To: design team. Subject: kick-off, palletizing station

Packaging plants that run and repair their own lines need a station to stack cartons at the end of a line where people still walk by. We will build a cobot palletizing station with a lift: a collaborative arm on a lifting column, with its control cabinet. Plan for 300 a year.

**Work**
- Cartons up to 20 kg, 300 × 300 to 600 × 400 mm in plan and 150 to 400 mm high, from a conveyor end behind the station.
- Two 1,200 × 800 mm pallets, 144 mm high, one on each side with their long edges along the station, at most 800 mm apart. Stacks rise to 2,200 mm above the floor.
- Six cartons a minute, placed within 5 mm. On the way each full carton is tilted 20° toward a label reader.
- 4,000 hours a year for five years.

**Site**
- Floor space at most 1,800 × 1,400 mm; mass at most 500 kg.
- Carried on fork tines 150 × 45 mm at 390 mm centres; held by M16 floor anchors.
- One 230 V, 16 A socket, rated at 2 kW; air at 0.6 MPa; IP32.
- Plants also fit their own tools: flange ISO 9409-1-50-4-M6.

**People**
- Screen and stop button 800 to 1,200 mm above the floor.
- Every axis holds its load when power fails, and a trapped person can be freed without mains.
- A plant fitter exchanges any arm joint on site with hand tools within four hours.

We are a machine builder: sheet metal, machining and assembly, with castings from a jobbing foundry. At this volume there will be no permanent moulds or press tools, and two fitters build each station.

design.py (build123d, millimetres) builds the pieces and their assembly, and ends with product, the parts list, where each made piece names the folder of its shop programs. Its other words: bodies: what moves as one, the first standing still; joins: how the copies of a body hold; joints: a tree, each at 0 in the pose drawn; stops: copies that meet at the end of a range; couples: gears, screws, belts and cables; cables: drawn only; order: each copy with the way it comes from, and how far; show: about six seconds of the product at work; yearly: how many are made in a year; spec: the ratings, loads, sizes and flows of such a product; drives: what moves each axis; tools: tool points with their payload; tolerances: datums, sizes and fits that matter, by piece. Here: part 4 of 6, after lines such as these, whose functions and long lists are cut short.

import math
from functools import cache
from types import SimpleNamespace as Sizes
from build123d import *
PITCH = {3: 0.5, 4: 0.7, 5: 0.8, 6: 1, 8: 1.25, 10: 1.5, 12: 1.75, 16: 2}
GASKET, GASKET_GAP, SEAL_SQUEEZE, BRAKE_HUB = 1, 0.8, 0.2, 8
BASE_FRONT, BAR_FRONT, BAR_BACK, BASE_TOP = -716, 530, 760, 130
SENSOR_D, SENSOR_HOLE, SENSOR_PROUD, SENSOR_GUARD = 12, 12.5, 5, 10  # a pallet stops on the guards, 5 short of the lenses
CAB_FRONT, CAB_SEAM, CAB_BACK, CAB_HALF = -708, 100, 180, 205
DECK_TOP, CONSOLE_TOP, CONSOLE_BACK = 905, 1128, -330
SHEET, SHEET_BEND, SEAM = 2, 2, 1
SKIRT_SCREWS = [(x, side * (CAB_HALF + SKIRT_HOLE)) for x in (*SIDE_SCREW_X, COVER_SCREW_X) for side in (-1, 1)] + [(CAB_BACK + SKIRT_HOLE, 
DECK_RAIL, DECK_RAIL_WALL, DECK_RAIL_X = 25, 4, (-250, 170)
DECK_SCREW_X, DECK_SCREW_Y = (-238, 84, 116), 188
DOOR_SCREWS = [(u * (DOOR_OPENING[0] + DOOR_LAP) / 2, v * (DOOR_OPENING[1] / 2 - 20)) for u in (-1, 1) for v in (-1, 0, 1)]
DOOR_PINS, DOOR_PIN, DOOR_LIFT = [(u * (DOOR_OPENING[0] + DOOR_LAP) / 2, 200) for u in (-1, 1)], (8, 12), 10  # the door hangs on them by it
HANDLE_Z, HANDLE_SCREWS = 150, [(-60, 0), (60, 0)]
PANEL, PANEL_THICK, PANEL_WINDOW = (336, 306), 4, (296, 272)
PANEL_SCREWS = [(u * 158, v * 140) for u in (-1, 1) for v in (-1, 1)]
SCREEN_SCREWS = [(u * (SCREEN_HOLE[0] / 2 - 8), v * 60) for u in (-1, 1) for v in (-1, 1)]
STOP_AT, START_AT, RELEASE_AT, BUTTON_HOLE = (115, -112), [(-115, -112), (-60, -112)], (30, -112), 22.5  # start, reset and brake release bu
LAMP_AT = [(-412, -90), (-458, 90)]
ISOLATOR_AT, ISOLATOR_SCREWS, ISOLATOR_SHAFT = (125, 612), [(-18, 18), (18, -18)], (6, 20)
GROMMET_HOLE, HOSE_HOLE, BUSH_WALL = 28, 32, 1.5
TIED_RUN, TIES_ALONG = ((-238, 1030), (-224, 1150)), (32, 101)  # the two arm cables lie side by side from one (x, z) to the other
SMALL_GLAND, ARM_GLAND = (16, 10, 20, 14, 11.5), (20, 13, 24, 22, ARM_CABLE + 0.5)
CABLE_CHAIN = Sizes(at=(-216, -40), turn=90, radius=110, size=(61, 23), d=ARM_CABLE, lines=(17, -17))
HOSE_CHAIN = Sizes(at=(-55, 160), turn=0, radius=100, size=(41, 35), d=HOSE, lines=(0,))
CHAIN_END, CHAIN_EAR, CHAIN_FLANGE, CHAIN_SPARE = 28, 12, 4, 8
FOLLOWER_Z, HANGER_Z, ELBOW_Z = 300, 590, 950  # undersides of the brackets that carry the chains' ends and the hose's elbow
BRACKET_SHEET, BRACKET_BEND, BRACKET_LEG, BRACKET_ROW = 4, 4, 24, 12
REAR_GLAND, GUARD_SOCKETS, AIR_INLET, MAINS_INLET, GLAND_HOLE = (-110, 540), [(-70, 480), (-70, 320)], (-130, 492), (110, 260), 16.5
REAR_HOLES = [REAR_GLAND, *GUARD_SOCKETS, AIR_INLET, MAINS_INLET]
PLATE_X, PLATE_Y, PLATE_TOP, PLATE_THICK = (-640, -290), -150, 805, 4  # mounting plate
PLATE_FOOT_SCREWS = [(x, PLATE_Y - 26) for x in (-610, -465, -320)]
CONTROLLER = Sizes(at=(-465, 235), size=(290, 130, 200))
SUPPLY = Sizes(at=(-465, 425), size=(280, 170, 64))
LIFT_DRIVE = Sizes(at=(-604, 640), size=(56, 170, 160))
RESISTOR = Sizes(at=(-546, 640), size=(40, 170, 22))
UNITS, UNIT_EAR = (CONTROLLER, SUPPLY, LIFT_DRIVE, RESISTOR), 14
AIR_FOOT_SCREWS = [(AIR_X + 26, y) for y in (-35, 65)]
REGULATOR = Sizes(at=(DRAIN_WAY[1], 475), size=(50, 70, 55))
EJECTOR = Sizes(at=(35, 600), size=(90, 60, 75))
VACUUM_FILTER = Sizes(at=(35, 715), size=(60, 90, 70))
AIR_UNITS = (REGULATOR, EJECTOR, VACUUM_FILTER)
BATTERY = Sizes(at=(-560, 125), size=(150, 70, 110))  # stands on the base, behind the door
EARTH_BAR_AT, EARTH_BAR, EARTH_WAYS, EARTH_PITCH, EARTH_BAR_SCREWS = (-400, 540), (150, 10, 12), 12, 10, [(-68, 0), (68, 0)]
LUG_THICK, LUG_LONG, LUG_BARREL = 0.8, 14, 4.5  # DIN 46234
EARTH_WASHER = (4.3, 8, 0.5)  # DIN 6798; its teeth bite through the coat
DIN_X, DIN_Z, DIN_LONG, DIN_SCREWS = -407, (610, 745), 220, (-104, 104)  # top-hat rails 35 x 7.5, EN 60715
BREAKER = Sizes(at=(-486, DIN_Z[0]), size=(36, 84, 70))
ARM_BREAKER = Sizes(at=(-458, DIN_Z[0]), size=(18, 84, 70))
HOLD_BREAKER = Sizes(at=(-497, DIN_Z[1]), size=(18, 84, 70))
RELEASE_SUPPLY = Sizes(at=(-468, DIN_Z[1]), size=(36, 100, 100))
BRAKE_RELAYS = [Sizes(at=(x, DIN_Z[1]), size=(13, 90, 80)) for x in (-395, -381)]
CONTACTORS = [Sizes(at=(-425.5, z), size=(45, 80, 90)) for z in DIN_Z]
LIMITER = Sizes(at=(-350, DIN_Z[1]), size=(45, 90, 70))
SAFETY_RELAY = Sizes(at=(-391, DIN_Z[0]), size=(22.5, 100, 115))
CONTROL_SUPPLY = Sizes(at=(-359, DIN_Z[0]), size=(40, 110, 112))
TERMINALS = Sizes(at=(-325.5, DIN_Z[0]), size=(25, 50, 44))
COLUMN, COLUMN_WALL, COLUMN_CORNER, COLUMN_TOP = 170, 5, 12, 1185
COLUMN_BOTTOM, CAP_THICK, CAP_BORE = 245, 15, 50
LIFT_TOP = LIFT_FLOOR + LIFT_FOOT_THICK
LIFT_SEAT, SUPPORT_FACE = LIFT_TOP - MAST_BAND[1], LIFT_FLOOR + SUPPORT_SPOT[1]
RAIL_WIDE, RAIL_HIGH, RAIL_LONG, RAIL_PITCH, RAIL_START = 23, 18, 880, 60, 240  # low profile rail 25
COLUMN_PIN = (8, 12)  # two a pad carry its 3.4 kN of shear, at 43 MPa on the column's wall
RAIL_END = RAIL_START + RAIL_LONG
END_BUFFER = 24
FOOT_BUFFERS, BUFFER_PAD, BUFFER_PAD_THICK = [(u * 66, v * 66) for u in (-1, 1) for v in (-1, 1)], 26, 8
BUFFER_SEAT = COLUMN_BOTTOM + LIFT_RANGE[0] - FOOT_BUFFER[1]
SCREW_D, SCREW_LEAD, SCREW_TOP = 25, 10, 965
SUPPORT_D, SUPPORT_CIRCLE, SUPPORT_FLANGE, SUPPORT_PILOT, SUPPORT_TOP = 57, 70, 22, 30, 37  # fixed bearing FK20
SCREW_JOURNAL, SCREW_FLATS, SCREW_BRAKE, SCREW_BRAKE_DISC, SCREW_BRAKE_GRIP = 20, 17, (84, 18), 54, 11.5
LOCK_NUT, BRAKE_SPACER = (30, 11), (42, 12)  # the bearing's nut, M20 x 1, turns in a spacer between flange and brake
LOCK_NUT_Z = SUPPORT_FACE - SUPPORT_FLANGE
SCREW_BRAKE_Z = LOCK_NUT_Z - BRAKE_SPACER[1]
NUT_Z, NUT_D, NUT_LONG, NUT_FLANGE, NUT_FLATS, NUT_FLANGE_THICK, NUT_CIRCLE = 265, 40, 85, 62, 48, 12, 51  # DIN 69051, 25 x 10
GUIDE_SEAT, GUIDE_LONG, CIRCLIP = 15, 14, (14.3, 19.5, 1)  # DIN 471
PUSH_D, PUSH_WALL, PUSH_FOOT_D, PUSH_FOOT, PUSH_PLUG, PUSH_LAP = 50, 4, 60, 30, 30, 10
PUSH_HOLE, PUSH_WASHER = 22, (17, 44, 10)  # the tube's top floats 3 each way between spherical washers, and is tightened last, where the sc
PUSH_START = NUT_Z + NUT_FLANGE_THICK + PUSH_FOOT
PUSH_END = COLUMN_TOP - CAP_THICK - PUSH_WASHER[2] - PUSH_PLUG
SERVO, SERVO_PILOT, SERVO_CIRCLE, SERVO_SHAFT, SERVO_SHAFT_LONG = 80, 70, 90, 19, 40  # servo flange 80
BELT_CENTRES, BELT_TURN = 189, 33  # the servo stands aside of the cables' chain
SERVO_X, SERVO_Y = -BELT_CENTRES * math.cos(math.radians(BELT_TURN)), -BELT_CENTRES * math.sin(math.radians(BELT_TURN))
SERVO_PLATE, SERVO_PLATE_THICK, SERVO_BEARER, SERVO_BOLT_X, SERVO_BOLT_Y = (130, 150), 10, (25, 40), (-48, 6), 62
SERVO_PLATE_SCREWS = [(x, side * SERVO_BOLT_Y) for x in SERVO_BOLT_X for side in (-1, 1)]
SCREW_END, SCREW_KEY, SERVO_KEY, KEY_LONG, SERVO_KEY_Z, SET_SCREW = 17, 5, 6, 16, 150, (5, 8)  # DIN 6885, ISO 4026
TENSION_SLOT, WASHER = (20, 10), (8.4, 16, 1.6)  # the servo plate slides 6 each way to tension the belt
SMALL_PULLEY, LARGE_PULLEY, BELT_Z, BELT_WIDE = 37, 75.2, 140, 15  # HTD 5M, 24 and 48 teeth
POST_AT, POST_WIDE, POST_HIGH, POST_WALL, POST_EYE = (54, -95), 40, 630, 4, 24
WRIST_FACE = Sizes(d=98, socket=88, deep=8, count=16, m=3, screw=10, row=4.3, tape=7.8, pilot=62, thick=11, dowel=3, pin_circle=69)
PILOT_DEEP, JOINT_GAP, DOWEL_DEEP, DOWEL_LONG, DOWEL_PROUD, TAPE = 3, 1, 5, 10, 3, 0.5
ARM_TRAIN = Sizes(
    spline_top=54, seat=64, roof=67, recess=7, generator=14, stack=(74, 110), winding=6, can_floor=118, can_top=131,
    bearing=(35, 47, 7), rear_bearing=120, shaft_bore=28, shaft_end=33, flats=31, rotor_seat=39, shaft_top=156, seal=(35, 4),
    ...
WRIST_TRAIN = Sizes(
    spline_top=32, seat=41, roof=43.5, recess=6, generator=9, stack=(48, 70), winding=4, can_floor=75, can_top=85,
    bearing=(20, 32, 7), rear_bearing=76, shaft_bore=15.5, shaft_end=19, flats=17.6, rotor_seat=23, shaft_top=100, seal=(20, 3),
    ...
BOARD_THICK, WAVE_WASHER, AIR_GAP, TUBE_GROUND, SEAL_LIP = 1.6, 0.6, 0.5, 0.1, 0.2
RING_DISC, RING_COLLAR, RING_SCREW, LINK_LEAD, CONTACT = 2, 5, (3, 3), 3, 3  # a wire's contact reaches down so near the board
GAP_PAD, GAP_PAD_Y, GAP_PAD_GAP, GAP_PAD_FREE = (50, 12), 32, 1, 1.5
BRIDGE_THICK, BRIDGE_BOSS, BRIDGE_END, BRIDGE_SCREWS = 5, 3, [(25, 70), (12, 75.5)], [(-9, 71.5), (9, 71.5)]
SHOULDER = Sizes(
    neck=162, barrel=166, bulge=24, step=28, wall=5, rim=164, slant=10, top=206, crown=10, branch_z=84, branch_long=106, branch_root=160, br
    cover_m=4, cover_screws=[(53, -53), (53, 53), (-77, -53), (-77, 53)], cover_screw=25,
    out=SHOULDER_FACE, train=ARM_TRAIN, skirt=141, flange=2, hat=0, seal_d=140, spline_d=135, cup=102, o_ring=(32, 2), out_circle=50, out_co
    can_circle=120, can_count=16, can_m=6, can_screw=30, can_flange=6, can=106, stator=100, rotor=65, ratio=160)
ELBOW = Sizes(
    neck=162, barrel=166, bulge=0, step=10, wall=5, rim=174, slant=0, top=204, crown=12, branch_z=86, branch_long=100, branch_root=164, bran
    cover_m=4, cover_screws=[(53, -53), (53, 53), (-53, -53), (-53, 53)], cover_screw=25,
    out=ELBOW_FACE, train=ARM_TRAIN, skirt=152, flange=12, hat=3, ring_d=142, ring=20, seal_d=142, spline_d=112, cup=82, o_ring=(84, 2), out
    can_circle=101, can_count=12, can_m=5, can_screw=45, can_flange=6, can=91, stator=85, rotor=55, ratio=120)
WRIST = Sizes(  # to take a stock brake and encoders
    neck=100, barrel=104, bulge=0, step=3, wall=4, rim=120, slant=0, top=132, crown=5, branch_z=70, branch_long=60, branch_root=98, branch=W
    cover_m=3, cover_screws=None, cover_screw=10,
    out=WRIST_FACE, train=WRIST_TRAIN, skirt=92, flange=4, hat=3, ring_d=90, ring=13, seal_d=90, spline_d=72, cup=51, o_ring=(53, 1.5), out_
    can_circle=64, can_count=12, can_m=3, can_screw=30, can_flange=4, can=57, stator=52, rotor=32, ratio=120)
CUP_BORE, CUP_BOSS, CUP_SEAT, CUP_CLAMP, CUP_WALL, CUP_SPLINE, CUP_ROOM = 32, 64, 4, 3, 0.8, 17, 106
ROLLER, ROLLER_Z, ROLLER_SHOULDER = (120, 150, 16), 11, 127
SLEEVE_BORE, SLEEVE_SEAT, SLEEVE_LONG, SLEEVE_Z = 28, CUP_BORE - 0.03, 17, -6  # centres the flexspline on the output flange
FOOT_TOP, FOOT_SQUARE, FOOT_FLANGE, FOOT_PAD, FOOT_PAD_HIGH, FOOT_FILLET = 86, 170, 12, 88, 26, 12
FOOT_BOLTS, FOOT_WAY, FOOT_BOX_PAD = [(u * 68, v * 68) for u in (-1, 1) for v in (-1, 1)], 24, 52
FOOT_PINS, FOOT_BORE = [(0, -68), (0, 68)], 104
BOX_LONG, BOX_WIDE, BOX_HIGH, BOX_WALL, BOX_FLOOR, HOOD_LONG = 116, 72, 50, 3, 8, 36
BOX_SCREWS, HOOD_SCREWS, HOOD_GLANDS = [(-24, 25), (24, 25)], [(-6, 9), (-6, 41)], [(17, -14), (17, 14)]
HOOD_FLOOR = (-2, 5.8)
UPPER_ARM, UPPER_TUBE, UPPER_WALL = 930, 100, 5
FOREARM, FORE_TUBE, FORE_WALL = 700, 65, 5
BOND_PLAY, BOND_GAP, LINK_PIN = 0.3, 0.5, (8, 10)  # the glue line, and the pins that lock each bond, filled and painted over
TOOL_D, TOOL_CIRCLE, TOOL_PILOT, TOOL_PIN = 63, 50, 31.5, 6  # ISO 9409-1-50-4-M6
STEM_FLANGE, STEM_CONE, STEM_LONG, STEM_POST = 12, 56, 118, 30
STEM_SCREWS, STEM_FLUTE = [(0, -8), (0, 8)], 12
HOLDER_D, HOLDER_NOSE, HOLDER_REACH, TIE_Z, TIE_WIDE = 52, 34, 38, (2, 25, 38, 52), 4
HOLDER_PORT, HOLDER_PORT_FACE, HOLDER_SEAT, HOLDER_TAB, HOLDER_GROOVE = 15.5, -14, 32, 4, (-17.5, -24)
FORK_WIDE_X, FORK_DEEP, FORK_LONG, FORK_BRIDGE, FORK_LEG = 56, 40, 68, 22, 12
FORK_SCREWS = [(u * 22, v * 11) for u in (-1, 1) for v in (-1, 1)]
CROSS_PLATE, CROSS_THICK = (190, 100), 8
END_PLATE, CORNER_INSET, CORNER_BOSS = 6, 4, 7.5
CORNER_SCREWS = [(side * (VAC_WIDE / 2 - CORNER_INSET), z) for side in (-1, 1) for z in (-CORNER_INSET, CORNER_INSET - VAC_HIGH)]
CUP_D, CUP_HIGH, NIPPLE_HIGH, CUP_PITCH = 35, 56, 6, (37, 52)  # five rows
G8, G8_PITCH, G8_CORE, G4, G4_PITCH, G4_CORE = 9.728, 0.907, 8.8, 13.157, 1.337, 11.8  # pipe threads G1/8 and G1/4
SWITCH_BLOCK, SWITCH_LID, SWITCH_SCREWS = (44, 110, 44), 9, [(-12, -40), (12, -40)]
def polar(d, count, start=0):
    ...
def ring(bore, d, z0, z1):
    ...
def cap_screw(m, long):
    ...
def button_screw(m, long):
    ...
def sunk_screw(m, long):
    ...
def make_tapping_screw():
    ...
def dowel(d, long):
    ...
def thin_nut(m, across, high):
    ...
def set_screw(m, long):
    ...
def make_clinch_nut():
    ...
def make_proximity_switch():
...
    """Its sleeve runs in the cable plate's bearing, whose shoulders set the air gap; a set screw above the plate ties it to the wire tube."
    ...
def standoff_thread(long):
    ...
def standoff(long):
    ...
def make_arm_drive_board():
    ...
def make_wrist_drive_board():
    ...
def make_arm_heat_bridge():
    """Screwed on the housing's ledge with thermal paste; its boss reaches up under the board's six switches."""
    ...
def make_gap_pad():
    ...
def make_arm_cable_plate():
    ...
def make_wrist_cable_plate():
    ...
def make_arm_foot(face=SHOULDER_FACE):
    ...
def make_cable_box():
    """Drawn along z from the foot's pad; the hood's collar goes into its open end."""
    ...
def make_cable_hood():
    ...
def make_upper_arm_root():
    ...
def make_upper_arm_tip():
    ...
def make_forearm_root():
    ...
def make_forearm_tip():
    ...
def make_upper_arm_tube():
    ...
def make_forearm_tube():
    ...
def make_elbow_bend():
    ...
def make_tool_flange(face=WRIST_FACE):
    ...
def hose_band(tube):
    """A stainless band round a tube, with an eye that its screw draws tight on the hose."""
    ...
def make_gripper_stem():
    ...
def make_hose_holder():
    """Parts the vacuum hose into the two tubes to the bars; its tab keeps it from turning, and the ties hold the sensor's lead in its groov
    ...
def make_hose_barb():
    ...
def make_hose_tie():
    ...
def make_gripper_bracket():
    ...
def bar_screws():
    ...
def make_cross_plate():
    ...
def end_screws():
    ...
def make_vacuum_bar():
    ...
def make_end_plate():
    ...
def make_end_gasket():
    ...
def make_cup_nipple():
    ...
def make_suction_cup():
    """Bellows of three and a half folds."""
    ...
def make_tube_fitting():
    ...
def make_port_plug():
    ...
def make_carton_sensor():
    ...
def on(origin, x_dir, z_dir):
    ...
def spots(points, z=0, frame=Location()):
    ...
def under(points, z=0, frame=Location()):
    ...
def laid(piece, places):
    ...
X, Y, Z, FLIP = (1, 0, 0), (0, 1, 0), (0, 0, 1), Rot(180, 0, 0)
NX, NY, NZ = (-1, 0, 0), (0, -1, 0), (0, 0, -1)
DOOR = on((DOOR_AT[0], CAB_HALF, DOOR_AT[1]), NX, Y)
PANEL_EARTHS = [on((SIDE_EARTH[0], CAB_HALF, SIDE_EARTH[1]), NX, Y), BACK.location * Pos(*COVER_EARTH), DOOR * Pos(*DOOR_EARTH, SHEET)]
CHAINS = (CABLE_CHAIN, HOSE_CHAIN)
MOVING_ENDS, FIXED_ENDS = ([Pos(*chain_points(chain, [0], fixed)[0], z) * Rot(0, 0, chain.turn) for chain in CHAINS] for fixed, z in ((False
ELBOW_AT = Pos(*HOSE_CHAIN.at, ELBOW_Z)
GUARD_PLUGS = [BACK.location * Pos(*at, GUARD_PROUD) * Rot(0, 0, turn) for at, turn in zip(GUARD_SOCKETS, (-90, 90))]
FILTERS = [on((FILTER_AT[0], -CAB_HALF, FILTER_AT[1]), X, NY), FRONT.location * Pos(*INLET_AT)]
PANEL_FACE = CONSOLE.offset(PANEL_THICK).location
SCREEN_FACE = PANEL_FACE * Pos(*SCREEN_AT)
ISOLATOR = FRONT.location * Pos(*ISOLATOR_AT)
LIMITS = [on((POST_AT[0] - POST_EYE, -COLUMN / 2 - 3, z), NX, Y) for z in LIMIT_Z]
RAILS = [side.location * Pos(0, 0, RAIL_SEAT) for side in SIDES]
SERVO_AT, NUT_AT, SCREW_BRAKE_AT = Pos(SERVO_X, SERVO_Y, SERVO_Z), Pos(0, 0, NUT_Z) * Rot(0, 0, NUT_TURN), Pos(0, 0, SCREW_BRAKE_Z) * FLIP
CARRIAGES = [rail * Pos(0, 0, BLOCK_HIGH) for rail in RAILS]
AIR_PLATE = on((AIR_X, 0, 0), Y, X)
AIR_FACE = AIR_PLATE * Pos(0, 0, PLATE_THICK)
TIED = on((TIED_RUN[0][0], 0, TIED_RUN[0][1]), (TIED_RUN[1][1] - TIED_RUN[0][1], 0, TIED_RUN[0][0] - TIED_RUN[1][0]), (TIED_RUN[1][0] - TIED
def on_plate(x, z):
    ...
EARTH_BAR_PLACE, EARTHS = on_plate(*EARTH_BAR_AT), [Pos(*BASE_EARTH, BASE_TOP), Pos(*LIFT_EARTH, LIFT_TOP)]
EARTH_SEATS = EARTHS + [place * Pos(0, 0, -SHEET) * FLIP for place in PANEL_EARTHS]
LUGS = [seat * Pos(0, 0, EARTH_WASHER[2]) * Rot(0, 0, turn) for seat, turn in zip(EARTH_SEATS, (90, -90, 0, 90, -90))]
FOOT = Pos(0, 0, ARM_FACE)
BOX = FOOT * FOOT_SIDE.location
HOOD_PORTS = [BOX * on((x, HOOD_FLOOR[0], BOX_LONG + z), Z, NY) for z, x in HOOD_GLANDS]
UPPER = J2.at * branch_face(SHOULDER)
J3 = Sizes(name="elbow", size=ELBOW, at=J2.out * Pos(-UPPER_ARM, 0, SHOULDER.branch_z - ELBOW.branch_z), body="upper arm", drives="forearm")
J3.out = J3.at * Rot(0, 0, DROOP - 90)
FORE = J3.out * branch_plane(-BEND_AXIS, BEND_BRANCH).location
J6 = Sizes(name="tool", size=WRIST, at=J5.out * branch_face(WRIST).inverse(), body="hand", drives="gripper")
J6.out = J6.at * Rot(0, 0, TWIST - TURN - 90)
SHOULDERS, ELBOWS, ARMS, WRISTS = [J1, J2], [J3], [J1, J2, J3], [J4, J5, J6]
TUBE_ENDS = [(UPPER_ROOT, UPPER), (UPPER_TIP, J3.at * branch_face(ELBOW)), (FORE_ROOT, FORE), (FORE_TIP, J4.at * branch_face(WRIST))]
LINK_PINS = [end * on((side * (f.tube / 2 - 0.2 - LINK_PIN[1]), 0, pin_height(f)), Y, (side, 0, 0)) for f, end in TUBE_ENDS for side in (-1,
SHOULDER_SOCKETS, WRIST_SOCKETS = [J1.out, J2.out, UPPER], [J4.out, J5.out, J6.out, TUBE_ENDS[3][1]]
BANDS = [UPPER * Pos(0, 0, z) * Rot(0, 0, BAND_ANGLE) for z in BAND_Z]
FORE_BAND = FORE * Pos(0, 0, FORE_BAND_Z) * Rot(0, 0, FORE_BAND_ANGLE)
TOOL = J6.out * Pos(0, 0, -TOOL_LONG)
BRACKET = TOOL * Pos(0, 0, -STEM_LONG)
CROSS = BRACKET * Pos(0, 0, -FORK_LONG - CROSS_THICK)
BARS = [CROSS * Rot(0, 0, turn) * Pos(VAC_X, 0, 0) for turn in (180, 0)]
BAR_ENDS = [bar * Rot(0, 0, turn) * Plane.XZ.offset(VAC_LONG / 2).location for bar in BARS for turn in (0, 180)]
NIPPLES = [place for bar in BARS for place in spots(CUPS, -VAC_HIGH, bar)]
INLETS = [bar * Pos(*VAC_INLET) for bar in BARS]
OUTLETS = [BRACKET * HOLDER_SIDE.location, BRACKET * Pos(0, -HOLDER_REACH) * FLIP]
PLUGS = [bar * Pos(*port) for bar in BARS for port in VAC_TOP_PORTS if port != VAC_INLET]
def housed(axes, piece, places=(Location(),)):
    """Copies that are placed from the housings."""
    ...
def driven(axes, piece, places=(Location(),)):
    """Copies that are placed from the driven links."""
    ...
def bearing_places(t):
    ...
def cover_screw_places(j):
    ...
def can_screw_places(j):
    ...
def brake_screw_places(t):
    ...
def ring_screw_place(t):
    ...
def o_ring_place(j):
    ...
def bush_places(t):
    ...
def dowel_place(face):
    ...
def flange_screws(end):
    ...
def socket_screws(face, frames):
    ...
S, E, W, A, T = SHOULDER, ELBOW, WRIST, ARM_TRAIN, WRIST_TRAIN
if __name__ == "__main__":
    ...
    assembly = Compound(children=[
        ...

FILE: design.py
        *laid(dowel(*COLUMN_PIN), [p for plate in CARRIAGES for p in spots(column_pins(), 0.8, plate)]),  # Column dowel
        *laid(make_end_buffer(), [rail * Pos(0, RAIL_END + END_BUFFER / 2) for rail in RAILS]),  # End buffer
        *laid(cap_screw(6, 16), [rail * Pos(0, RAIL_END + END_BUFFER / 2, RAIL_HIGH - 9) for rail in RAILS]),  # Buffer screw
        *laid(make_foot_buffer(), spots(FOOT_BUFFERS, BUFFER_SEAT)),  # Foot buffer
        Location() * make_ball_screw(),  # Ball screw-1
        NUT_AT * make_ball_nut(),  # Ball nut-1
        NUT_AT * NUT_PORT.location * make_nut_nipple(),  # Nut nipple-1
        Pos(0, 0, SCREW_TOP) * make_screw_guide(),  # Screw guide-1
        Pos(0, 0, SCREW_TOP + GUIDE_LONG) * make_circlip(),  # Circlip-1
        Pos(0, 0, SUPPORT_FACE) * make_screw_support(),  # Screw bearing housing-1
        Pos(0, 0, SUPPORT_FACE) * ring(SCREW_JOURNAL, 30, -SUPPORT_FLANGE, SUPPORT_TOP),  # Screw bearing inner ring-1
        Pos(0, 0, LOCK_NUT_Z) * FLIP * thin_nut(SCREW_JOURNAL, *LOCK_NUT),  # Screw lock nut-1
        Pos(0, 0, SCREW_BRAKE_Z) * make_brake_spacer(),  # Brake spacer-1
        SCREW_BRAKE_AT * make_screw_brake(),  # Screw brake-1
        SCREW_BRAKE_AT * friction_disc(SCREW_JOURNAL, SCREW_FLATS, SCREW_BRAKE_DISC, SCREW_BRAKE[1]),  # Screw brake disc-1
        *laid(cap_screw(6, 60), spots(polar(SUPPORT_CIRCLE, 4, 45), SCREW_BRAKE_GRIP, SCREW_BRAKE_AT)),  # Support screw
        NUT_AT * Pos(0, 0, NUT_FLANGE_THICK) * make_push_tube_foot(),  # Push tube foot-1
        Pos(0, 0, PUSH_START) * make_push_tube(),  # Push tube-1
        Pos(0, 0, PUSH_END) * make_push_tube_plug(),  # Push tube plug-1
        *laid(cap_screw(6, 20), under(NUT_SCREWS, 0, NUT_AT)),  # Nut screw
        *laid(make_servo_bearer(), [Pos(SERVO_X, SERVO_Y + side * SERVO_BOLT_Y, BASE_TOP) for side in (-1, 1)]),  # Servo bearer
        SERVO_AT * Pos(0, 0, -SERVO_PLATE_THICK) * make_servo_plate(),  # Servo plate-1
        *laid(ring(*WASHER[:2], 0, WASHER[2]), spots(SERVO_PLATE_SCREWS, 0, SERVO_AT)),  # Servo plate washer
        *laid(cap_screw(8, 60), spots(SERVO_PLATE_SCREWS, WASHER[2], SERVO_AT)),  # Servo plate screw
        SERVO_AT * make_servo(),  # Lift servo-1
        SERVO_AT * make_servo_shaft(),  # Lift servo rotor-1
        *laid(cap_screw(5, 16), spots(polar(SERVO_CIRCLE, 4, 45), 8, SERVO_AT)),  # Servo screw
        Pos(SERVO_X, SERVO_Y, BELT_Z) * pulley(SMALL_PULLEY, SERVO_SHAFT, SERVO_KEY, 7),  # Servo pulley-1
        Pos(0, 0, BELT_Z) * pulley(LARGE_PULLEY, SCREW_END, SCREW_KEY, 5),  # Screw pulley-1
        *laid(set_screw(*SET_SCREW), [on((x + shaft / 2 + SET_SCREW[1], y, BELT_Z + BELT_WIDE / 2), Y, X) for x, y, shaft in ((SERVO_X, SERVO_Y, SERVO_SHAFT), (0, 0, SCREW_END))]),  # Pulley set screw
        Pos(SERVO_X, SERVO_Y - SERVO_SHAFT / 2, SERVO_KEY_Z) * parallel_key(SERVO_KEY),  # Servo key-1
        Pos(0, -SCREW_END / 2, BELT_Z + BELT_WIDE / 2) * parallel_key(SCREW_KEY),  # Screw key-1
        Pos(0, 0, BELT_Z) * Rot(0, 0, BELT_TURN) * make_belt(),  # Belt-1
        Pos(*POST_AT, LIFT_TOP) * Rot(0, 0, 180) * make_switch_post(),  # Switch post-1
        *laid(make_proximity_switch(), LIMITS),  # Lift limit switch
        *laid(thin_nut(SENSOR_D, 17, 4), [place * Pos(0, 0, COLUMN / 2 + 3 + POST_AT[1] + z) for z in (0, -4 - POST_WALL) for place in LIMITS]),  # Limit switch nut
        Location() * make_column(),  # Column-1
        Pos(0, 0, COLUMN_TOP - CAP_THICK) * make_column_cap(),  # Column cap-1
        *laid(make_buffer_pad(), [Pos(0, 0, COLUMN_BOTTOM) * Rot(0, 0, 90 * k) for k in range(4)]),  # Buffer pad
        *laid(sunk_screw(6, 16), [p for side in SIDES for p in spots(column_screws(), COLUMN / 2, side.location)]),  # Column screw
        *laid(ring(*PUSH_WASHER[:2], 0, PUSH_WASHER[2]), [Pos(0, 0, z) for z in (PUSH_END + PUSH_PLUG, COLUMN_TOP)]),  # Push washer
        Pos(0, 0, COLUMN_TOP + PUSH_WASHER[2]) * cap_screw(16, 60),  # Push screw-1
        Pos(0, 0, FOLLOWER_Z) * make_cable_follower(),  # Cable follower-1
        *laid(make_hose_bracket(), [Pos(0, 0, FOLLOWER_Z), Pos(2 * HOSE_CHAIN.at[0], 0, ELBOW_Z + BRACKET_SHEET) * Rot(0, 180, 0)]),  # Hose bracket
        *laid(cap_screw(5, 10), [p for side, screws in BRACKET_ROWS for p in spots(screws, BRACKET_SHEET, side.location)]),  # Follower screw
        *laid(chain_end(CABLE_CHAIN), [MOVING_ENDS[0], FIXED_ENDS[0]]),  # Cable chain end
        *laid(chain_end(HOSE_CHAIN), [MOVING_ENDS[1], FIXED_ENDS[1]]),  # Hose chain end
        ELBOW_AT * make_hose_elbow(),  # Hose elbow-1
        *laid(cap_screw(5, 8), [end * Pos(0, v, -CHAIN_FLANGE) * FLIP for end, chain in zip([*MOVING_ENDS, ELBOW_AT, *FIXED_ENDS], [*CHAINS, HOSE_CHAIN, *CHAINS]) for v in chain_ears(chain)]),  # Chain screw
        Pos(0, 0, COLUMN_TOP) * make_top_plate(),  # Top plate-1

        on((0, PLATE_Y, 0), X, NY) * make_mounting_plate(),  # Mounting plate-1
        AIR_PLATE * make_air_plate(),  # Air plate-1
        *laid(cap_screw(6, 12), spots(PLATE_FOOT_SCREWS + AIR_FOOT_SCREWS, BASE_TOP + PLATE_THICK)),  # Plate foot screw
        on_plate(*CONTROLLER.at) * boxed_unit(CONTROLLER, 6),  # Controller-1
        on_plate(*SUPPLY.at) * boxed_unit(SUPPLY, 9),  # Arm power supply-1
        on_plate(*LIFT_DRIVE.at) * boxed_unit(LIFT_DRIVE, 5),  # Lift drive-1
        on_plate(*RESISTOR.at) * boxed_unit(RESISTOR, 10),  # Braking resistor-1
        AIR_FACE * Pos(*EJECTOR.at) * boxed_unit(EJECTOR),  # Vacuum ejector-1
        AIR_FACE * Pos(*REGULATOR.at) * boxed_unit(REGULATOR),  # Air regulator-1
        AIR_FACE * Pos(*VACUUM_FILTER.at) * boxed_unit(VACUUM_FILTER),  # Vacuum filter-1
        *laid(button_screw(4, 6), [on_plate(*at) * Pos(0, 0, 2) for at in unit_screws(UNITS)] + spots(unit_screws(AIR_UNITS), 2, AIR_FACE)),  # Unit screw
        Pos(*BATTERY.at, BASE_TOP) * boxed_unit(BATTERY),  # Backup supply-1
        *laid(button_screw(4, 8), spots(unit_screws([BATTERY]), BASE_TOP + 2)),  # Backup supply screw
        EARTH_BAR_PLACE * make_earth_bar(),  # Earth bar-1
        *laid(button_screw(4, 20), spots(EARTH_BAR_SCREWS, EARTH_BAR[2] + EARTH_WASHER[2], EARTH_BAR_PLACE)),  # Earth bar screw
        *laid(ring(*EARTH_WASHER[:2], 0, EARTH_WASHER[2]), EARTH_SEATS + spots(EARTH_BAR_SCREWS, EARTH_BAR[2], EARTH_BAR_PLACE)),  # Earth washer
        *laid(make_earth_lug(), LUGS),  # Earth lug
        *laid(button_screw(4, 8), [place * Pos(0, 0, EARTH_WASHER[2] + LUG_THICK) for place in EARTHS]),  # Earth stud
        *laid(make_din_rail(), [on_plate(DIN_X, z) for z in DIN_Z]),  # DIN rail
        *laid(button_screw(4, 6), [on_plate(*at) * Pos(0, 0, 1) for at in din_screws()]),  # DIN rail screw
        on_plate(*BREAKER.at) * din_module(BREAKER),  # Circuit breaker-1
        on_plate(*ARM_BREAKER.at) * din_module(ARM_BREAKER),  # Arm circuit breaker-1
        on_plate(*HOLD_BREAKER.at) * din_module(HOLD_BREAKER),  # Hold circuit breaker-1
        on_plate(*RELEASE_SUPPLY.at) * din_module(RELEASE_SUPPLY),  # Release supply-1
        *laid(din_module(BRAKE_RELAYS[0]), [on_plate(*relay.at) for relay in BRAKE_RELAYS]),  # Brake relay
        *laid(din_module(CONTACTORS[0]), [on_plate(*contactor.at) for contactor in CONTACTORS]),  # Contactor
        on_plate(*LIMITER.at) * din_module(LIMITER),  # Inrush limiter-1
        on_plate(*SAFETY_RELAY.at) * din_module(SAFETY_RELAY),  # Safety relay-1
        on_plate(*CONTROL_SUPPLY.at) * din_module(CONTROL_SUPPLY),  # Control power supply-1
        on_plate(*TERMINALS.at) * din_module(TERMINALS),  # Terminal block-1
        on((0, -CAB_HALF, 0), X, NY) * make_near_side(),  # Near side-1
        on((0, CAB_HALF, 0), X, NY) * make_far_side(),  # Far side-1
        Location() * make_console_hood(),  # Console hood-1
        *laid(make_deck_rail(), [on((sum(DECK_RAIL_X), SHEET - CAB_HALF, DECK_TOP - SHEET), NX, NZ), on((0, CAB_HALF - SHEET, DECK_TOP - SHEET), X, NZ)]),  # Deck rail
        Pos(0, 0, HANGER_Z) * make_cable_hanger(),  # Cable hanger-1
        Pos(0, 0, HANGER_Z) * make_hose_hanger(),  # Hose hanger-1
        *laid(gland(*ARM_GLAND), HOOD_PORTS),  # Arm cable gland
        *laid(thin_nut(ARM_GLAND[0], ARM_GLAND[2], 4), [port * Pos(0, 0, HOOD_FLOOR[0] - HOOD_FLOOR[1]) * FLIP for port in HOOD_PORTS]),  # Arm gland nut
        Pos(0, 0, DECK_TOP - SHEET) * make_cabinet_deck(),  # Cabinet deck-1

        Pos(0, 0, DECK_TOP) * make_column_wiper(),  # Column wiper-1
        BACK.location * make_rear_cover(),  # Rear cover-1
        *laid(button_screw(5, 12), spots(SKIRT_SCREWS, BASE_TOP + SHEET)),  # Skirt screw
        *laid(button_screw(4, 8), spots([(x, side * DECK_SCREW_Y) for x in DECK_SCREW_X for side in (-1, 1)], DECK_TOP)),  # Deck screw
        DOOR * make_service_door(),  # Service door-1
        *laid(make_clinch_nut(), under(DOOR_SCREWS + DOOR_PINS, -SHEET, DOOR) + under(PANEL_SCREWS, -SHEET, CONSOLE.location)),  # Clinch nut
        *laid(button_screw(4, 8), spots(DOOR_SCREWS, SHEET, DOOR)),  # Door screw
        *laid(make_door_pin(), spots(DOOR_PINS, 0, DOOR)),  # Door pin
        DOOR * Pos(0, HANDLE_Z, SHEET) * make_door_handle(),  # Door handle-1
        *laid(button_screw(4, 10), under(HANDLE_SCREWS, 0, DOOR * Pos(0, HANDLE_Z))),  # Handle screw
        CONSOLE.location * make_console_panel(),  # Console panel-1
        *laid(button_screw(4, 10), spots(PANEL_SCREWS, 0, PANEL_FACE)),  # Panel screw
        SCREEN_FACE * make_touch_screen(),  # Touch screen-1
        *laid(make_screen_clamp(), [SCREEN_FACE * Pos(x, y) * Rot(0, 0, 180 * (x < 0)) for x, y in SCREEN_SCREWS]),  # Screen clamp
        *laid(cap_screw(4, 10), under(SCREEN_SCREWS, -39, SCREEN_FACE)),  # Screen screw
        PANEL_FACE * Pos(*STOP_AT) * make_stop_button(),  # Emergency stop button-1
        *laid(make_push_button(), spots(START_AT, 0, PANEL_FACE)),  # Push button
        PANEL_FACE * Pos(*RELEASE_AT) * make_push_button(),  # Release button-1
        *laid(make_lamp_base(), spots(LAMP_AT, CONSOLE_TOP)),  # Lamp base
        *laid(make_lamp_dome(), spots(LAMP_AT, CONSOLE_TOP)),  # Lamp dome
        *laid(thin_nut(22, 27, 5), under([STOP_AT, *START_AT, RELEASE_AT], -PANEL_THICK, PANEL_FACE) + under(LAMP_AT, CONSOLE_TOP - SHEET)),  # Panel nut
        ISOLATOR * make_isolator(),  # Main switch-1
        ISOLATOR * make_isolator_plate(),  # Main switch plate-1
        ISOLATOR * make_isolator_knob(),  # Main switch knob-1
        *laid(button_screw(4, 16), spots(ISOLATOR_SCREWS, 5, ISOLATOR)),  # Switch screw
        *laid(make_filter(), FILTERS),  # Filter louvre
        *laid(make_fan(), FILTERS),  # Fan
        *laid(snap_bush(GROMMET_HOLE), spots(chain_points(CABLE_CHAIN, CABLE_CHAIN.lines), DECK_TOP)),  # Cable grommet
        Pos(*HOSE_CHAIN.at, DECK_TOP) * snap_bush(HOSE_HOLE),  # Hose grommet-1
        BACK.location * Pos(*REAR_GLAND) * gland(*SMALL_GLAND),  # Cable gland-1
        *laid(make_guard_socket(), spots(GUARD_SOCKETS, 0, BACK.location)),  # Guard socket
        *laid(make_guard_plug(), GUARD_PLUGS),  # Guard plug
        BACK.location * Pos(*AIR_INLET) * make_air_coupling(),  # Air coupling-1
        BACK.location * Pos(*MAINS_INLET) * make_mains_inlet(),  # Mains inlet-1
        *laid(thin_nut(16, 20, 4), under(REAR_HOLES, -SHEET, BACK.location)),  # Gland nut
        *laid(button_screw(4, 10), PANEL_EARTHS),  # Panel earth stud
        *laid(thin_nut(4, 7, 3.2), [lug * Pos(0, 0, LUG_THICK) for lug in LUGS[2:]]),  # Earth nut

        FOOT * make_arm_foot(),  # Arm foot-1
        *laid(dowel(TOOL_PIN, 16), spots(FOOT_PINS, -9, FOOT)),  # Foot dowel
        *laid(cap_screw(12, 50), spots(FOOT_BOLTS, FOOT_FLANGE, FOOT)),  # Foot bolt
        BOX * make_cable_box(),  # Cable box-1
        *laid(cap_screw(5, 16), spots(BOX_SCREWS, BOX_FLOOR, BOX)),  # Box screw
        BOX * Pos(0, 0, BOX_LONG) * make_cable_hood(),  # Cable hood-1
        *laid(make_tapping_screw(), [BOX * on((side * BOX_WIDE / 2, y, BOX_LONG + z), Y, (side, 0, 0)) for side in (-1, 1) for z, y in HOOD_SCREWS]),  # Hood screw
        *laid(make_cable_tie(), [TIED * Pos(0, 0, z) for z in TIES_ALONG]),  # Cable tie

        *housed(SHOULDERS, make_shoulder_housing()),  # Shoulder housing
        *housed(SHOULDERS, make_shoulder_cover()),  # Shoulder cover
        *housed(SHOULDERS, make_shoulder_gasket(), [seam_plane(S).location]),  # Shoulder gasket
        *housed(SHOULDERS, cap_screw(S.cover_m, S.cover_screw), cover_screw_places(S)),  # Shoulder cover screw
        *driven(SHOULDERS, make_shoulder_output_flange()),  # Shoulder output flange
        *driven(SHOULDERS, dowel(S.out.dowel, DOWEL_LONG), dowel_place(S.out)),  # Shoulder dowel
        *driven(SHOULDERS, o_ring(S), o_ring_place(S)),  # Shoulder O-ring
        *driven(SHOULDERS, gap_seal(S)),  # Shoulder gap seal
        *driven(SHOULDERS, flexspline(S)),  # Shoulder flexspline
        *driven(SHOULDERS, ring(SLEEVE_BORE, CUP_BORE, SLEEVE_Z, SLEEVE_Z + SLEEVE_LONG)),  # Shoulder centring sleeve
        *housed(SHOULDERS, bearing_ring(ROLLER, outer=True), [Pos(0, 0, ROLLER_Z)]),  # Shoulder output bearing outer ring
        *housed(SHOULDERS, make_shoulder_neck_nut()),  # Shoulder neck nut
        *driven(SHOULDERS, cap_screw(S.out_m, S.out_screw), spots(output_screws(S), ring_top(S))),  # Shoulder output screw
        *driven(SHOULDERS, bearing_ring(ROLLER, outer=False), [Pos(0, 0, ROLLER_Z)]),  # Shoulder output bearing inner ring
        *driven(SHOULDERS, make_shoulder_hub_nut()),  # Shoulder hub nut
        *housed(SHOULDERS, circular_spline(S)),  # Shoulder circular spline
        *housed(SHOULDERS, wave_generator(S)),  # Shoulder wave generator
        *housed(SHOULDERS, motor_rotor(S)),  # Shoulder rotor
        *housed(SHOULDERS, motor_stator(S)),  # Shoulder stator
        *housed(SHOULDERS, make_shoulder_motor_can()),  # Shoulder motor can
        *housed(SHOULDERS, cap_screw(S.can_m, S.can_screw), can_screw_places(S)),  # Shoulder can screw
        *socket_screws(S.out, SHOULDER_SOCKETS),  # Shoulder socket screw
        *laid(socket_tape(S.out), SHOULDER_SOCKETS),  # Shoulder socket tape

        *housed(ELBOWS, make_elbow_housing()),  # Elbow housing
        *housed(ELBOWS, make_elbow_cover()),  # Elbow cover
        *housed(ELBOWS, make_elbow_gasket(), [seam_plane(E).location]),  # Elbow gasket
        *housed(ELBOWS, cap_screw(E.cover_m, E.cover_screw), cover_screw_places(E)),  # Elbow cover screw
        *driven(ELBOWS, make_elbow_output_flange()),  # Elbow output flange
        *driven(ELBOWS, dowel(E.out.dowel, DOWEL_LONG), dowel_place(E.out)),  # Elbow dowel
        *driven(ELBOWS, o_ring(E), o_ring_place(E)),  # Elbow O-ring
        *driven(ELBOWS, gap_seal(E)),  # Elbow gap seal
        *driven(ELBOWS, flexspline(E)),  # Elbow flexspline
        *driven(ELBOWS, output_bearing_outer(E)),  # Elbow output bearing outer ring
        *driven(ELBOWS, cap_screw(E.out_m, E.out_screw), spots(output_screws(E), ring_top(E))),  # Elbow output screw
        *housed(ELBOWS, output_bearing_inner(E)),  # Elbow output bearing inner ring
        *housed(ELBOWS, circular_spline(E)),  # Elbow circular spline
        *housed(ELBOWS, wave_generator(E)),  # Elbow wave generator
        *housed(ELBOWS, motor_rotor(E)),  # Elbow rotor
        *housed(ELBOWS, motor_stator(E)),  # Elbow stator
        *housed(ELBOWS, make_elbow_motor_can()),  # Elbow motor can
        *housed(ELBOWS, cap_screw(E.can_m, E.can_screw), can_screw_places(E)),  # Elbow can screw
        *socket_screws(E.out, [J3.out]),  # Elbow socket screw
        J3.out * socket_tape(E.out),  # Elbow socket tape-1

        *driven(ARMS, make_arm_wire_tube()),  # Arm wire tube
        *driven(ARMS, wire_bush(A), bush_places(A)),  # Arm wire bush
        *housed(ARMS, make_arm_rotor_shaft()),  # Arm rotor shaft
        *housed(ARMS, shaft_seal(A), [Pos(0, 0, seal_height(A))]),  # Arm shaft seal
        *housed(ARMS, bearing_ring(A.bearing, outer=False), bearing_places(A)),  # Arm rotor bearing inner ring
        *housed(ARMS, bearing_ring(A.bearing, outer=True), bearing_places(A)),  # Arm rotor bearing outer ring
        *housed(ARMS, wave_washer(A), [Pos(0, 0, A.rear_bearing + A.bearing[2])]),  # Arm wave washer
        *housed(SHOULDERS, brake_body(A)),  # Shoulder brake
        *housed(ELBOWS, brake_body(A)),  # Elbow brake
        *housed(SHOULDERS, brake_disc(A)),  # Shoulder brake disc
        *housed(ELBOWS, brake_disc(A)),  # Elbow brake disc
        *housed(ARMS, cap_screw(A.brake_m, A.brake_screw), brake_screw_places(A)),  # Arm brake screw
        *housed(ARMS, motor_encoder_head(A)),  # Arm motor encoder
        *housed(ARMS, motor_encoder_ring(A)),  # Arm motor encoder ring
        *housed(ARMS, standoff(A.posts[0]), spots(posts(A), levels(A).board - A.posts[0])),  # Arm lower standoff
        *housed(ARMS, make_arm_heat_bridge(), [Pos(0, 0, levels(A).bridge)]),  # Arm heat bridge
        *housed(ARMS, cap_screw(4, 12), spots(BRIDGE_SCREWS, levels(A).bridge + BRIDGE_THICK)),  # Arm bridge screw
        *housed(ARMS, make_gap_pad(), [Pos(0, 0, levels(A).board)]),  # Arm thermal pad
        *housed(ARMS, make_arm_drive_board(), [Pos(0, 0, levels(A).board)]),  # Arm drive board
        *housed(ARMS, standoff(A.posts[1]), spots(posts(A), levels(A).board + BOARD_THICK)),  # Arm upper standoff
        *housed(ARMS, output_encoder_ring(A)),  # Arm output encoder ring
        *housed(ARMS, set_screw(*RING_SCREW), ring_screw_place(A)),  # Arm ring screw
        *housed(ARMS, output_encoder_head(A)),  # Arm output encoder
        *housed(ARMS, make_arm_cable_plate(), [Pos(0, 0, levels(A).plate)]),  # Arm cable plate
        *housed(ARMS, bearing_ring(A.ring_bearing, outer=False), [Pos(0, 0, levels(A).plate)]),  # Arm encoder bearing inner ring
        *housed(ARMS, bearing_ring(A.ring_bearing, outer=True), [Pos(0, 0, levels(A).plate)]),  # Arm encoder bearing outer ring
        *housed(ARMS, button_screw(3, 10), spots(posts(A), levels(A).plate_top)),  # Arm plate screw

        *housed(WRISTS, make_wrist_housing()),  # Wrist housing
        *housed(WRISTS, make_wrist_cover()),  # Wrist cover
        *housed(WRISTS, make_wrist_gasket(), [seam_plane(W).location]),  # Wrist gasket
        *housed(WRISTS, cap_screw(W.cover_m, W.cover_screw), cover_screw_places(W)),  # Wrist cover screw
        *driven(WRISTS, make_wrist_output_flange()),  # Wrist output flange
        *driven(WRISTS, dowel(W.out.dowel, DOWEL_LONG), dowel_place(W.out)),  # Wrist dowel
        *driven(WRISTS, o_ring(W), o_ring_place(W)),  # Wrist O-ring
        *driven(WRISTS, gap_seal(W)),  # Wrist gap seal
        *driven(WRISTS, flexspline(W)),  # Wrist flexspline
        *driven(WRISTS, output_bearing_outer(W)),  # Wrist output bearing outer ring
        *driven(WRISTS, cap_screw(W.out_m, W.out_screw), spots(output_screws(W), ring_top(W))),  # Wrist output screw
        *housed(WRISTS, output_bearing_inner(W)),  # Wrist output bearing inner ring
        *housed(WRISTS, circular_spline(W)),  # Wrist circular spline
        *housed(WRISTS, wave_generator(W)),  # Wrist wave generator
        *housed(WRISTS, motor_rotor(W)),  # Wrist rotor
        *housed(WRISTS, motor_stator(W)),  # Wrist stator
        *housed(WRISTS, make_wrist_motor_can()),  # Wrist motor can
        *housed(WRISTS, cap_screw(W.can_m, W.can_screw), can_screw_places(W)),  # Wrist can screw
        *socket_screws(W.out, WRIST_SOCKETS),  # Wrist socket screw
        *laid(socket_tape(W.out), WRIST_SOCKETS),  # Wrist socket tape
        *driven(WRISTS, make_wrist_wire_tube()),  # Wrist wire tube
        *driven(WRISTS, wire_bush(T), bush_places(T)),  # Wrist wire bush
        *housed(WRISTS, make_wrist_rotor_shaft()),  # Wrist rotor shaft
        *housed(WRISTS, shaft_seal(T), [Pos(0, 0, seal_height(T))]),  # Wrist shaft seal
        *housed(WRISTS, bearing_ring(T.bearing, outer=False), bearing_places(T)),  # Wrist rotor bearing inner ring
        *housed(WRISTS, bearing_ring(T.bearing, outer=True), bearing_places(T)),  # Wrist rotor bearing outer ring
        *housed(WRISTS, wave_washer(T), [Pos(0, 0, T.rear_bearing + T.bearing[2])]),  # Wrist wave washer
        *housed(WRISTS, brake_body(T)),  # Wrist brake
        *housed(WRISTS, brake_disc(T)),  # Wrist brake disc
        *housed(WRISTS, cap_screw(T.brake_m, T.brake_screw), brake_screw_places(T)),  # Wrist brake screw
        *housed(WRISTS, motor_encoder_head(T)),  # Wrist motor encoder
        *housed(WRISTS, motor_encoder_ring(T)),  # Wrist motor encoder ring
        *housed(WRISTS, standoff(T.posts[0]), spots(posts(T), levels(T).board - T.posts[0])),  # Wrist lower standoff
        *housed(WRISTS, make_wrist_drive_board(), [Pos(0, 0, levels(T).board)]),  # Wrist drive board
        *housed(WRISTS, standoff(T.posts[1]), spots(posts(T), levels(T).board + BOARD_THICK)),  # Wrist upper standoff
        *housed(WRISTS, output_encoder_ring(T)),  # Wrist output encoder ring
        *housed(WRISTS, set_screw(*RING_SCREW), ring_screw_place(T)),  # Wrist ring screw
        *housed(WRISTS, output_encoder_head(T)),  # Wrist output encoder
        *housed(WRISTS, make_wrist_cable_plate(), [Pos(0, 0, levels(T).plate)]),  # Wrist cable plate
        *housed(WRISTS, bearing_ring(T.ring_bearing, outer=False), [Pos(0, 0, levels(T).plate)]),  # Wrist encoder bearing inner ring
        *housed(WRISTS, bearing_ring(T.ring_bearing, outer=True), [Pos(0, 0, levels(T).plate)]),  # Wrist encoder bearing outer ring
        *housed(WRISTS, button_screw(3, 10), spots(posts(T), levels(T).plate_top)),  # Wrist plate screw

        TUBE_ENDS[0][1] * make_upper_arm_root(),  # Upper arm root-1
        UPPER * make_upper_arm_tube(),  # Upper arm tube-1
        TUBE_ENDS[1][1] * make_upper_arm_tip(),  # Upper arm tip-1
        J3.out * make_elbow_bend(),  # Elbow bend-1
        TUBE_ENDS[2][1] * make_forearm_root(),  # Forearm root-1
        FORE * make_forearm_tube(),  # Forearm tube-1
        TUBE_ENDS[3][1] * make_forearm_tip(),  # Forearm tip-1
        *laid(dowel(*LINK_PIN), LINK_PINS),  # Link pin
        *[screw for end in TUBE_ENDS[1:3] for screw in flange_screws(end)],  # Flange screw
        *[place * dowel_place(f.face)[0] * dowel(f.face.dowel, DOWEL_LONG) for f, place in TUBE_ENDS[:3]],  # Flange dowel
        TUBE_ENDS[3][1] * dowel_place(WRIST_FACE)[0] * dowel(WRIST_FACE.dowel, DOWEL_LONG),  # Forearm tip dowel-1
        *laid(hose_band(UPPER_TUBE), BANDS),  # Upper arm hose band
        FORE_BAND * hose_band(FORE_TUBE),  # Forearm hose band-1
        J6.out * make_tool_flange(),  # Tool flange-1

        TOOL * make_gripper_stem(),  # Gripper stem-1
        TOOL * Pos(TOOL_CIRCLE / 2, 0, -5) * dowel(TOOL_PIN, 12),  # Tool dowel-1
        *laid(cap_screw(6, 20), under(polar(TOOL_CIRCLE, 4, 45), 4 - STEM_FLANGE, TOOL)),  # Tool screw
        BRACKET * make_hose_holder(),  # Hose holder-1
        BRACKET * Pos(0, -HOLDER_REACH, HOLDER_SEAT) * make_hose_barb(),  # Hose barb-1
        *laid(make_hose_tie(), [BRACKET * Pos(0, 0, z) for z in TIE_Z]),  # Hose tie
        BRACKET * make_gripper_bracket(),  # Gripper bracket-1
        *laid(cap_screw(6, 25), under(STEM_SCREWS, 1 - FORK_BRIDGE, BRACKET)),  # Stem screw
        CROSS * make_cross_plate(),  # Cross plate-1
        *laid(cap_screw(5, 12), under(FORK_SCREWS, 5.2, CROSS)),  # Bracket screw, thread lock
        CROSS * make_carton_sensor(),  # Carton sensor-1
        *laid(cap_screw(5, 16), spots(SWITCH_SCREWS, CROSS_THICK, CROSS)),  # Sensor screw
        *laid(make_vacuum_bar(), BARS),  # Vacuum bar
        *laid(cap_screw(5, 16), spots(bar_screws(), CROSS_THICK, CROSS)),  # Bar screw
        *laid(make_end_gasket(), BAR_ENDS),  # End gasket
        *laid(make_end_plate(), [end * Pos(0, 0, GASKET_GAP) for end in BAR_ENDS]),  # End plate
        *laid(button_screw(5, 16), [p for end in BAR_ENDS for p in spots(end_screws(), GASKET_GAP + END_PLATE, end)]),  # End screw
        *laid(button_screw(3, 12), [p for end in BAR_ENDS for p in spots(CORNER_SCREWS, GASKET_GAP + END_PLATE, end)]),  # Corner screw
        *laid(make_cup_nipple(), NIPPLES),  # Cup nipple
        *laid(make_suction_cup(), [place * Pos(0, 0, -NIPPLE_HIGH) for place in NIPPLES]),  # Suction cup
        *laid(make_tube_fitting(), INLETS + OUTLETS),  # Tube fitting
        *laid(make_port_plug(), PLUGS),  # Port plug
    ])


# ---------------------------------------------------------------- product: pieces
STEEL, SHEET_STEEL, ALLOY, CASTING = "mild steel S235", "steel DC01", "aluminium 6061-T6", "aluminium A356"
BLACK, WHITE, SILVER = "#141519 paint", "#e2e6ec paint", "#b2bcc6 paint"


def made(material, finish, *names):
    return {name: {"folder": name.lower().replace(" ", "_"), "material": material, "finish": finish} for name in names}


def bought(what, finish="steel", material=STEEL, grams=None, threads=None, **more):
    return {"bought": what, "finish": finish, "material": material, **({"grams": grams} if grams else {}), **({"threads": threads} if threads else {}), **more}


def standard(what, *names, **more):
    return {name: {"bought": what, **more} for name in names}


def thread(d, z0, z1, at=((0, 0),), male=False, pitch=None):
    return [{"male": male, "d": d, "pitch": pitch or PITCH[d], "from": [x, y, z0], "to": [x, y, z1]} for x, y in at]


def radial_thread(m, d, bore, z):
    return [{"male": False, "d": m, "pitch": PITCH[m], "from": [d / 2, 0, z], "to": [bore / 2, 0, z]}]


def gland_pieces(name, nut, size, nut_high):
    m, long = size[:2]
    return {name: bought(f"cable gland M{m}", "black plastic", "PA6", threads=thread(m, 0, -long, male=True, pitch=1.5)), nut: bought(f"lock nut M{m} x 1.5", threads=thread(m, 0, nut_high, pitch=1.5))}


def joint_pieces(name, j, reducer, motor, brake, grams):
    """grams: flexspline, bearing rings, circular spline, wave generator, rotor, stator, brake and its disc."""
    top = levels(j.train).brake_top
    unit = lambda g, what=reducer, **more: bought(what, material="bearing steel 100Cr6", grams=g, **more)
    bearing, tapped_from = (reducer, ring_top(j) + 1) if j.hat else (CROSSED_ROLLER, j.train.spline_top)
    threads = thread(j.can_m, tapped_from, tapped_from - (j.ring if j.hat else CUP_SPLINE), can_screws(j))
    return {
        **made(CASTING, SILVER, f"{name} housing"), **made(CASTING if j.cover_screws else ALLOY, SILVER, f"{name} cover"), **made("rubber NBR", "#3a4048 rubber", f"{name} gasket"),
        **made("aluminium 7075-T6", "aluminium", f"{name} output flange"), **made(ALLOY, "aluminium", f"{name} motor can"),
        **standard(f"ISO4762 M{j.cover_m}x{j.cover_screw}", f"{name} cover screw", finish="blackened steel"), **standard(f"ISO4762 M{j.out_m}x{j.out_screw}", f"{name} output screw"),  # output screws are set with thread lock
        **standard(f"ISO4762 M{j.can_m}x{j.can_screw}", f"{name} can screw"), **standard(f"ISO2338 {j.out.dowel}x{DOWEL_LONG}", f"{name} dowel"), **standard("ORING {}x{}".format(*j.o_ring), f"{name} O-ring"),
        **standard(f"ISO10642 M{j.out.m}x{j.out.screw}", f"{name} socket screw"),  # set with thread lock
        f"{name} socket tape": bought(f"self-adhesive cover tape {j.out.tape} x {TAPE}, silver", SILVER, "PVC"),
        f"{name} gap seal": bought(f"axial sealing ring {j.seal_d}, PTFE-coated", "#59616a rubber", "rubber NBR"),
        f"{name} flexspline": unit(grams[0]), f"{name} output bearing outer ring": unit(grams[1], bearing),
        f"{name} output bearing inner ring": unit(grams[2], bearing, threads=threads if j.hat else None),
        f"{name} circular spline": unit(grams[3], threads=None if j.hat else threads), f"{name} wave generator": unit(grams[4]),
        f"{name} rotor": bought(f"frameless motor {motor}", "dark grey paint", grams=grams[5]),
        f"{name} stator": bought(f"frameless motor {motor}", "copper", "electrical steel M270-35A", grams[6]),
        f"{name} brake": bought(f"spring-applied brake {brake}", "blackened steel", grams=grams[7], threads=thread(3, top, top - 8, posts(j.train))),
        f"{name} brake disc": bought(f"spring-applied brake {brake}", grams=grams[8])}


def train_pieces(name, t, bearing, ring_bearing, grams):
    """grams: an encoder's head, the motor's ring, the output's ring."""
    post = lambda long: bought(f"hexagon standoff M3 x {long}, male and female", "brass", "brass C360", threads=thread(3, 0, -5, male=True) + thread(3, long, long - standoff_thread(long)))
    encoder = lambda kind, finish, material, g, threads=None: bought(f"{kind} magnetic ring encoder {t.ring[0]}, 3.3 V", finish, material, g, threads)
    rings = lambda role, what, size: {f"{name} {role} bearing {side} ring": bought("ball bearing {}, {} x {} x {}".format(what, *size), material="bearing steel 100Cr6") for side in ("inner", "outer")}
    return {
        **made("stainless steel 304", "stainless steel", f"{name} wire tube"), **made("alloy steel 42CrMo4", "steel", f"{name} rotor shaft"),
        **made("FR4", "green plastic", f"{name} drive board"), **made(ALLOY, "aluminium", f"{name} cable plate"),
        **rings("rotor", bearing, t.bearing), **rings("encoder", ring_bearing, t.ring_bearing),
        f"{name} shaft seal": bought("rotary lip seal G {} x {} x {}".format(t.tube[0], *t.seal), "#5a4632 rubber", "rubber FKM"),
        f"{name} wave washer": bought(f"wave washer for bearing {t.bearing[1]}", "blackened steel", "spring steel"),
        f"{name} wire bush": bought(f"tube end bush with rounded mouth, for a bore of {t.tube[0] - 2 * t.tube[1]}", "white plastic", "PA6"),
        **standard(f"ISO4762 M{t.brake_m}x{t.brake_screw}", f"{name} brake screw"), **standard("ISO7380 M3x10", f"{name} plate screw"),
        f"{name} motor encoder": encoder("single-turn absolute", "green plastic", "FR4", grams[0]), f"{name} motor encoder ring": encoder("single-turn absolute", "blackened steel", STEEL, grams[1]),
        f"{name} output encoder": encoder("absolute", "green plastic", "FR4", grams[0]), **standard("ISO4026 M3x3", f"{name} ring screw"),
        f"{name} output encoder ring": encoder("absolute", "blackened steel", STEEL, grams[2], radial_thread(RING_SCREW[0], t.ring_bearing[0], ground_tube(t), levels(t).ring_screw)),
        f"{name} lower standoff": post(t.posts[0]), f"{name} upper standoff": post(t.posts[1])}


def electric(what, finish, grams, **more):
    return bought(what, finish, "PC-ABS V0", grams, **more)


BALL_SCREW, SUPPORT = "ball screw 25 x 10 with flanged nut", "fixed bearing unit FK20 with angular contact pair"
LIFT_SERVO, MAIN_SWITCH = "servo motor 230 V 750 W 2.4 N m 3000 rpm with 3.2 N m brake and absolute encoder", "main isolator switch 230 V 25 A"
LAMP, FAN, CUP = "LED signal lamp 24 V 1 W", "filter fan 120, 24 V 3 W", "bellows suction cup 35 with G1/8 nipple and 1.2 mm flow restrictor"
SAFETY_BRAKE = "spring-applied brake 24 V 12 W 4 N m"
CROSSED_ROLLER = "sealed crossed roller bearing RB12016UU, {} x {} x {}, C 24.2 kN, C0 43.2 kN".format(*ROLLER)
PANEL_THREAD, SENSOR_THREAD, GLAND_THREAD = thread(22, 0, -16, male=True, pitch=1), thread(SENSOR_D, 0, -45, male=True, pitch=1), thread(16, 0, -10, male=True, pitch=1.5)
PORT_THREAD = thread(G8, 0, -5, male=True, pitch=G8_PITCH)

pieces = {
    **made(STEEL, BLACK, "Base deck", "Stem wall", "Base rib", "Front wall", "Back wall", "Wing wall", "Wing cap", "Fork pocket", "Column seat", "Anchor foot", "Anchor pad"),
    **made(STEEL, BLACK, "Lift bearer", "Lift foot", "Mast", "Column", "Column cap", "Buffer pad", "Servo bearer", "Servo plate", "Switch post", "Hose bracket"),
    **made(STEEL, "zinc steel", "Push tube", "Push tube foot", "Push tube plug", "Carriage", "Mounting plate", "Air plate", "Cable follower"), **made("acetal (POM)", "white plastic", "Screw guide"),
    **made(SHEET_STEEL, WHITE, "Near side", "Far side", "Console hood", "Cabinet deck", "Rear cover", "Service door"), **made(STEEL, WHITE, "Deck rail", "Cable hanger", "Hose hanger"),
    **made(ALLOY, "aluminium", "Top plate", "Tool flange", "Gripper stem", "Gripper bracket", "Cross plate"), **made("aluminium 6063-T6", "aluminium", "Vacuum bar"),
    **made(ALLOY, BLACK, "Console panel", "End plate", "Hose holder", "Upper arm root", "Upper arm tube", "Upper arm tip", "Forearm root", "Forearm tube", "Forearm tip"),
    **made(ALLOY, SILVER, "Arm foot"), **made(CASTING, SILVER, "Elbow bend"), **made("rubber NBR", "black rubber", "End gasket"),
    **made("PA12", "#14161e plastic", "Cable box", "Cable hood"),
    **made("steel C45", "blackened steel", "Shoulder neck nut", "Shoulder hub nut"), **made(ALLOY, "aluminium", "Arm heat bridge", "Brake spacer"),
    "Shoulder centring sleeve": bought(f"ground steel sleeve {SLEEVE_BORE} x {CUP_BORE} x {SLEEVE_LONG}", material="bearing steel 100Cr6"),
    "Arm thermal pad": bought("thermal gap pad {} x {} x {}, 5 W/mK, insulating, tacky".format(*GAP_PAD, GAP_PAD_FREE), "#b9a2c4 rubber", "silicone"),
    **joint_pieces("Shoulder", SHOULDER, "strain wave reducer size 40, 160:1, high-torque cup-type component set, circular spline 135 tapped M6", "100, 48 V 1400 W, 0.16 N m/A, 30 A, 45 A peak", "48 V 12 W 8 N m",
                   (230, 400, 320, 760, 620, 560, 1450, 460, 60)),
    **joint_pieces("Elbow", ELBOW, "strain wave reducer size 32, 120:1, with crossed roller bearing", "85, 48 V 900 W, 0.16 N m/A, 19.5 A, 32 A peak", "48 V 12 W 4 N m",
                   (280, 860, 620, 560, 370, 320, 1050, 460, 60)),

    **joint_pieces("Wrist", WRIST, "strain wave reducer size 20, 120:1, with crossed roller bearing", "52, 48 V 270 W, 0.12 N m/A, 6 A, 10.5 A peak", "48 V 6 W 1.2 N m",
                   (90, 210, 170, 160, 95, 70, 260, 120, 18)),
    **train_pieces("Arm", ARM_TRAIN, "6807-2RS", "6706-2Z", (15, 30, 50)), **train_pieces("Wrist", WRIST_TRAIN, "6804-2RS", "6704-2Z", (5, 7, 28)),
    **standard("ISO4017 M10x30", "Anchor bolt"), **standard("ISO7089 M10", "Anchor washer"), **standard("ISO4017 M8x10", "Earth bolt"), **standard("ISO4762 M12x130", "Lift bolt"), **standard("ISO4762 M16x60", "Push screw"),
    **standard("ISO4762 M8x35", "Mast bolt"), **standard("ISO2338 6x20", "Mast dowel"), **standard("ISO2338 8x12", "Column dowel"),
    **standard("ISO4762 M5x10", "Follower screw", finish="blackened steel"), **standard("ISO4762 M5x8", "Chain screw"), **standard("ISO7380 M4x20", "Earth bar screw"),
    **standard("ISO4762 M12x50", "Foot bolt", finish="blackened steel"), **standard("ISO4762 M6x20", "Nut screw", "Tool screw", "Flange screw", finish="blackened steel"),
    **standard("ISO4762 M6x16", "Rail screw", "Buffer screw", finish="blackened steel"),
    **standard("ISO4762 M6x25", "Stem screw"),  # set with thread lock
    **standard("ISO4762 M6x60", "Support screw"), **standard("ISO4762 M6x12", "Plate foot screw"), **standard("ISO4026 M5x8", "Pulley set screw"),
    **standard("ISO4762 M8x60", "Servo plate screw"), **standard("ISO7089 M8", "Servo plate washer"), **standard("ISO10642 M6x16", "Column screw"), **standard("ISO2338 8x10", "Link pin"),
    **standard("ISO4762 M5x16", "Servo screw", "Sensor screw", "Bar screw", "Box screw"), **standard("ISO4762 M5x12", "Bracket screw, thread lock"),
    **standard("ISO4762 M4x12", "Arm bridge screw"), **standard("ISO4762 M4x10", "Screen screw"), **standard("ISO10642 M6x12", "Block screw"), **standard("ISO7380 M5x12", "Skirt screw"),
    **standard("ISO7380 M5x16", "End screw", finish="stainless steel"), **standard("ISO7380 M3x12", "Corner screw", finish="stainless steel"),
    **standard("ISO7380 M4x6", "Unit screw", "DIN rail screw"), **standard("ISO7380 M4x8", "Deck screw", "Door screw", "Earth stud", "Backup supply screw"), **standard("ISO7380 M4x10", "Panel screw", "Panel earth stud", "Handle screw"),
    **standard("ISO7380 M4x16", "Switch screw"), **standard("TAPPING 2.9x9.5", "Hood screw"), **standard("CLINCH M4", "Clinch nut"), **standard("ISO4032 M4", "Earth nut"),
    **standard("ISO2338 6x16", "Foot dowel"), **standard("ISO2338 6x12", "Tool dowel"), **standard("ISO2338 4x10", "Flange dowel"), **standard("ISO2338 3x10", "Forearm tip dowel"),
    "Pallet sensor": bought("photoelectric sensor M12, 24 V", "chrome", "brass C360", 30, SENSOR_THREAD),
    "Lift limit switch": bought("inductive proximity switch M12, 24 V", "chrome", "brass C360", 30, SENSOR_THREAD),
    "Pallet sensor nut": bought("lock nut M12 x 1", threads=thread(SENSOR_D, 0, 4, pitch=1)), "Limit switch nut": bought("lock nut M12 x 1", threads=thread(SENSOR_D, 0, 4, pitch=1)),
    "Pallet sensor guard": bought("steel stop sleeve for M12 x 1 sensors", "blackened steel", threads=thread(SENSOR_D, 0, SENSOR_GUARD, pitch=1)),
    "Earth washer": bought("serrated lock washer DIN 6798 A 4.3", "zinc steel", "spring steel"),
    "Earth bar": bought("earth bar with 12 screw terminals of 10 mm2", "brass", "brass C360"), "Earth lug": bought("crimp ring terminal DIN 46234 4-2.5", "zinc steel", "copper"),
    "Push washer": bought("spherical washer DIN 6319 C 17 in its conical seat G 19", "blackened steel", "steel C45"),  # the pair is drawn as one ring
    "Cable chain end": bought("energy chain 50 x 17 inside, bend radius 110, 650 long, with clamping end brackets", "black plastic", "PA6-GF30", 180),
    "Hose chain end": bought("energy chain 25 x 25 inside, bend radius 100, 620 long, with clamping end brackets", "black plastic", "PA6-GF30", 220),
    "Hose elbow": bought("flanged elbow with two barbs for 13 mm bore, the outlet swivelling", "black paint", ALLOY),
    "Resin dam": bought("self-adhesive closed-cell foam tape 4 x 3 with a smooth skin", "black rubber", "foam"),
    "Mast diamond pin": bought("hardened locating pin 6 x 20 with diamond head", material="bearing steel 100Cr6"),
    "Door pin": bought("shoulder screw M4, shoulder 8 x 2.5", "stainless steel", "stainless steel 303", threads=thread(4, 0, -6, male=True)),
    "Door handle": bought("bow handle 120 with M4 threads", "black paint", ALLOY, threads=thread(4, 0, 10, HANDLE_SCREWS)),
    "Nut nipple": bought("grease nipple DIN 71412 A M6", "zinc steel", threads=thread(6, 0, -5, male=True)),
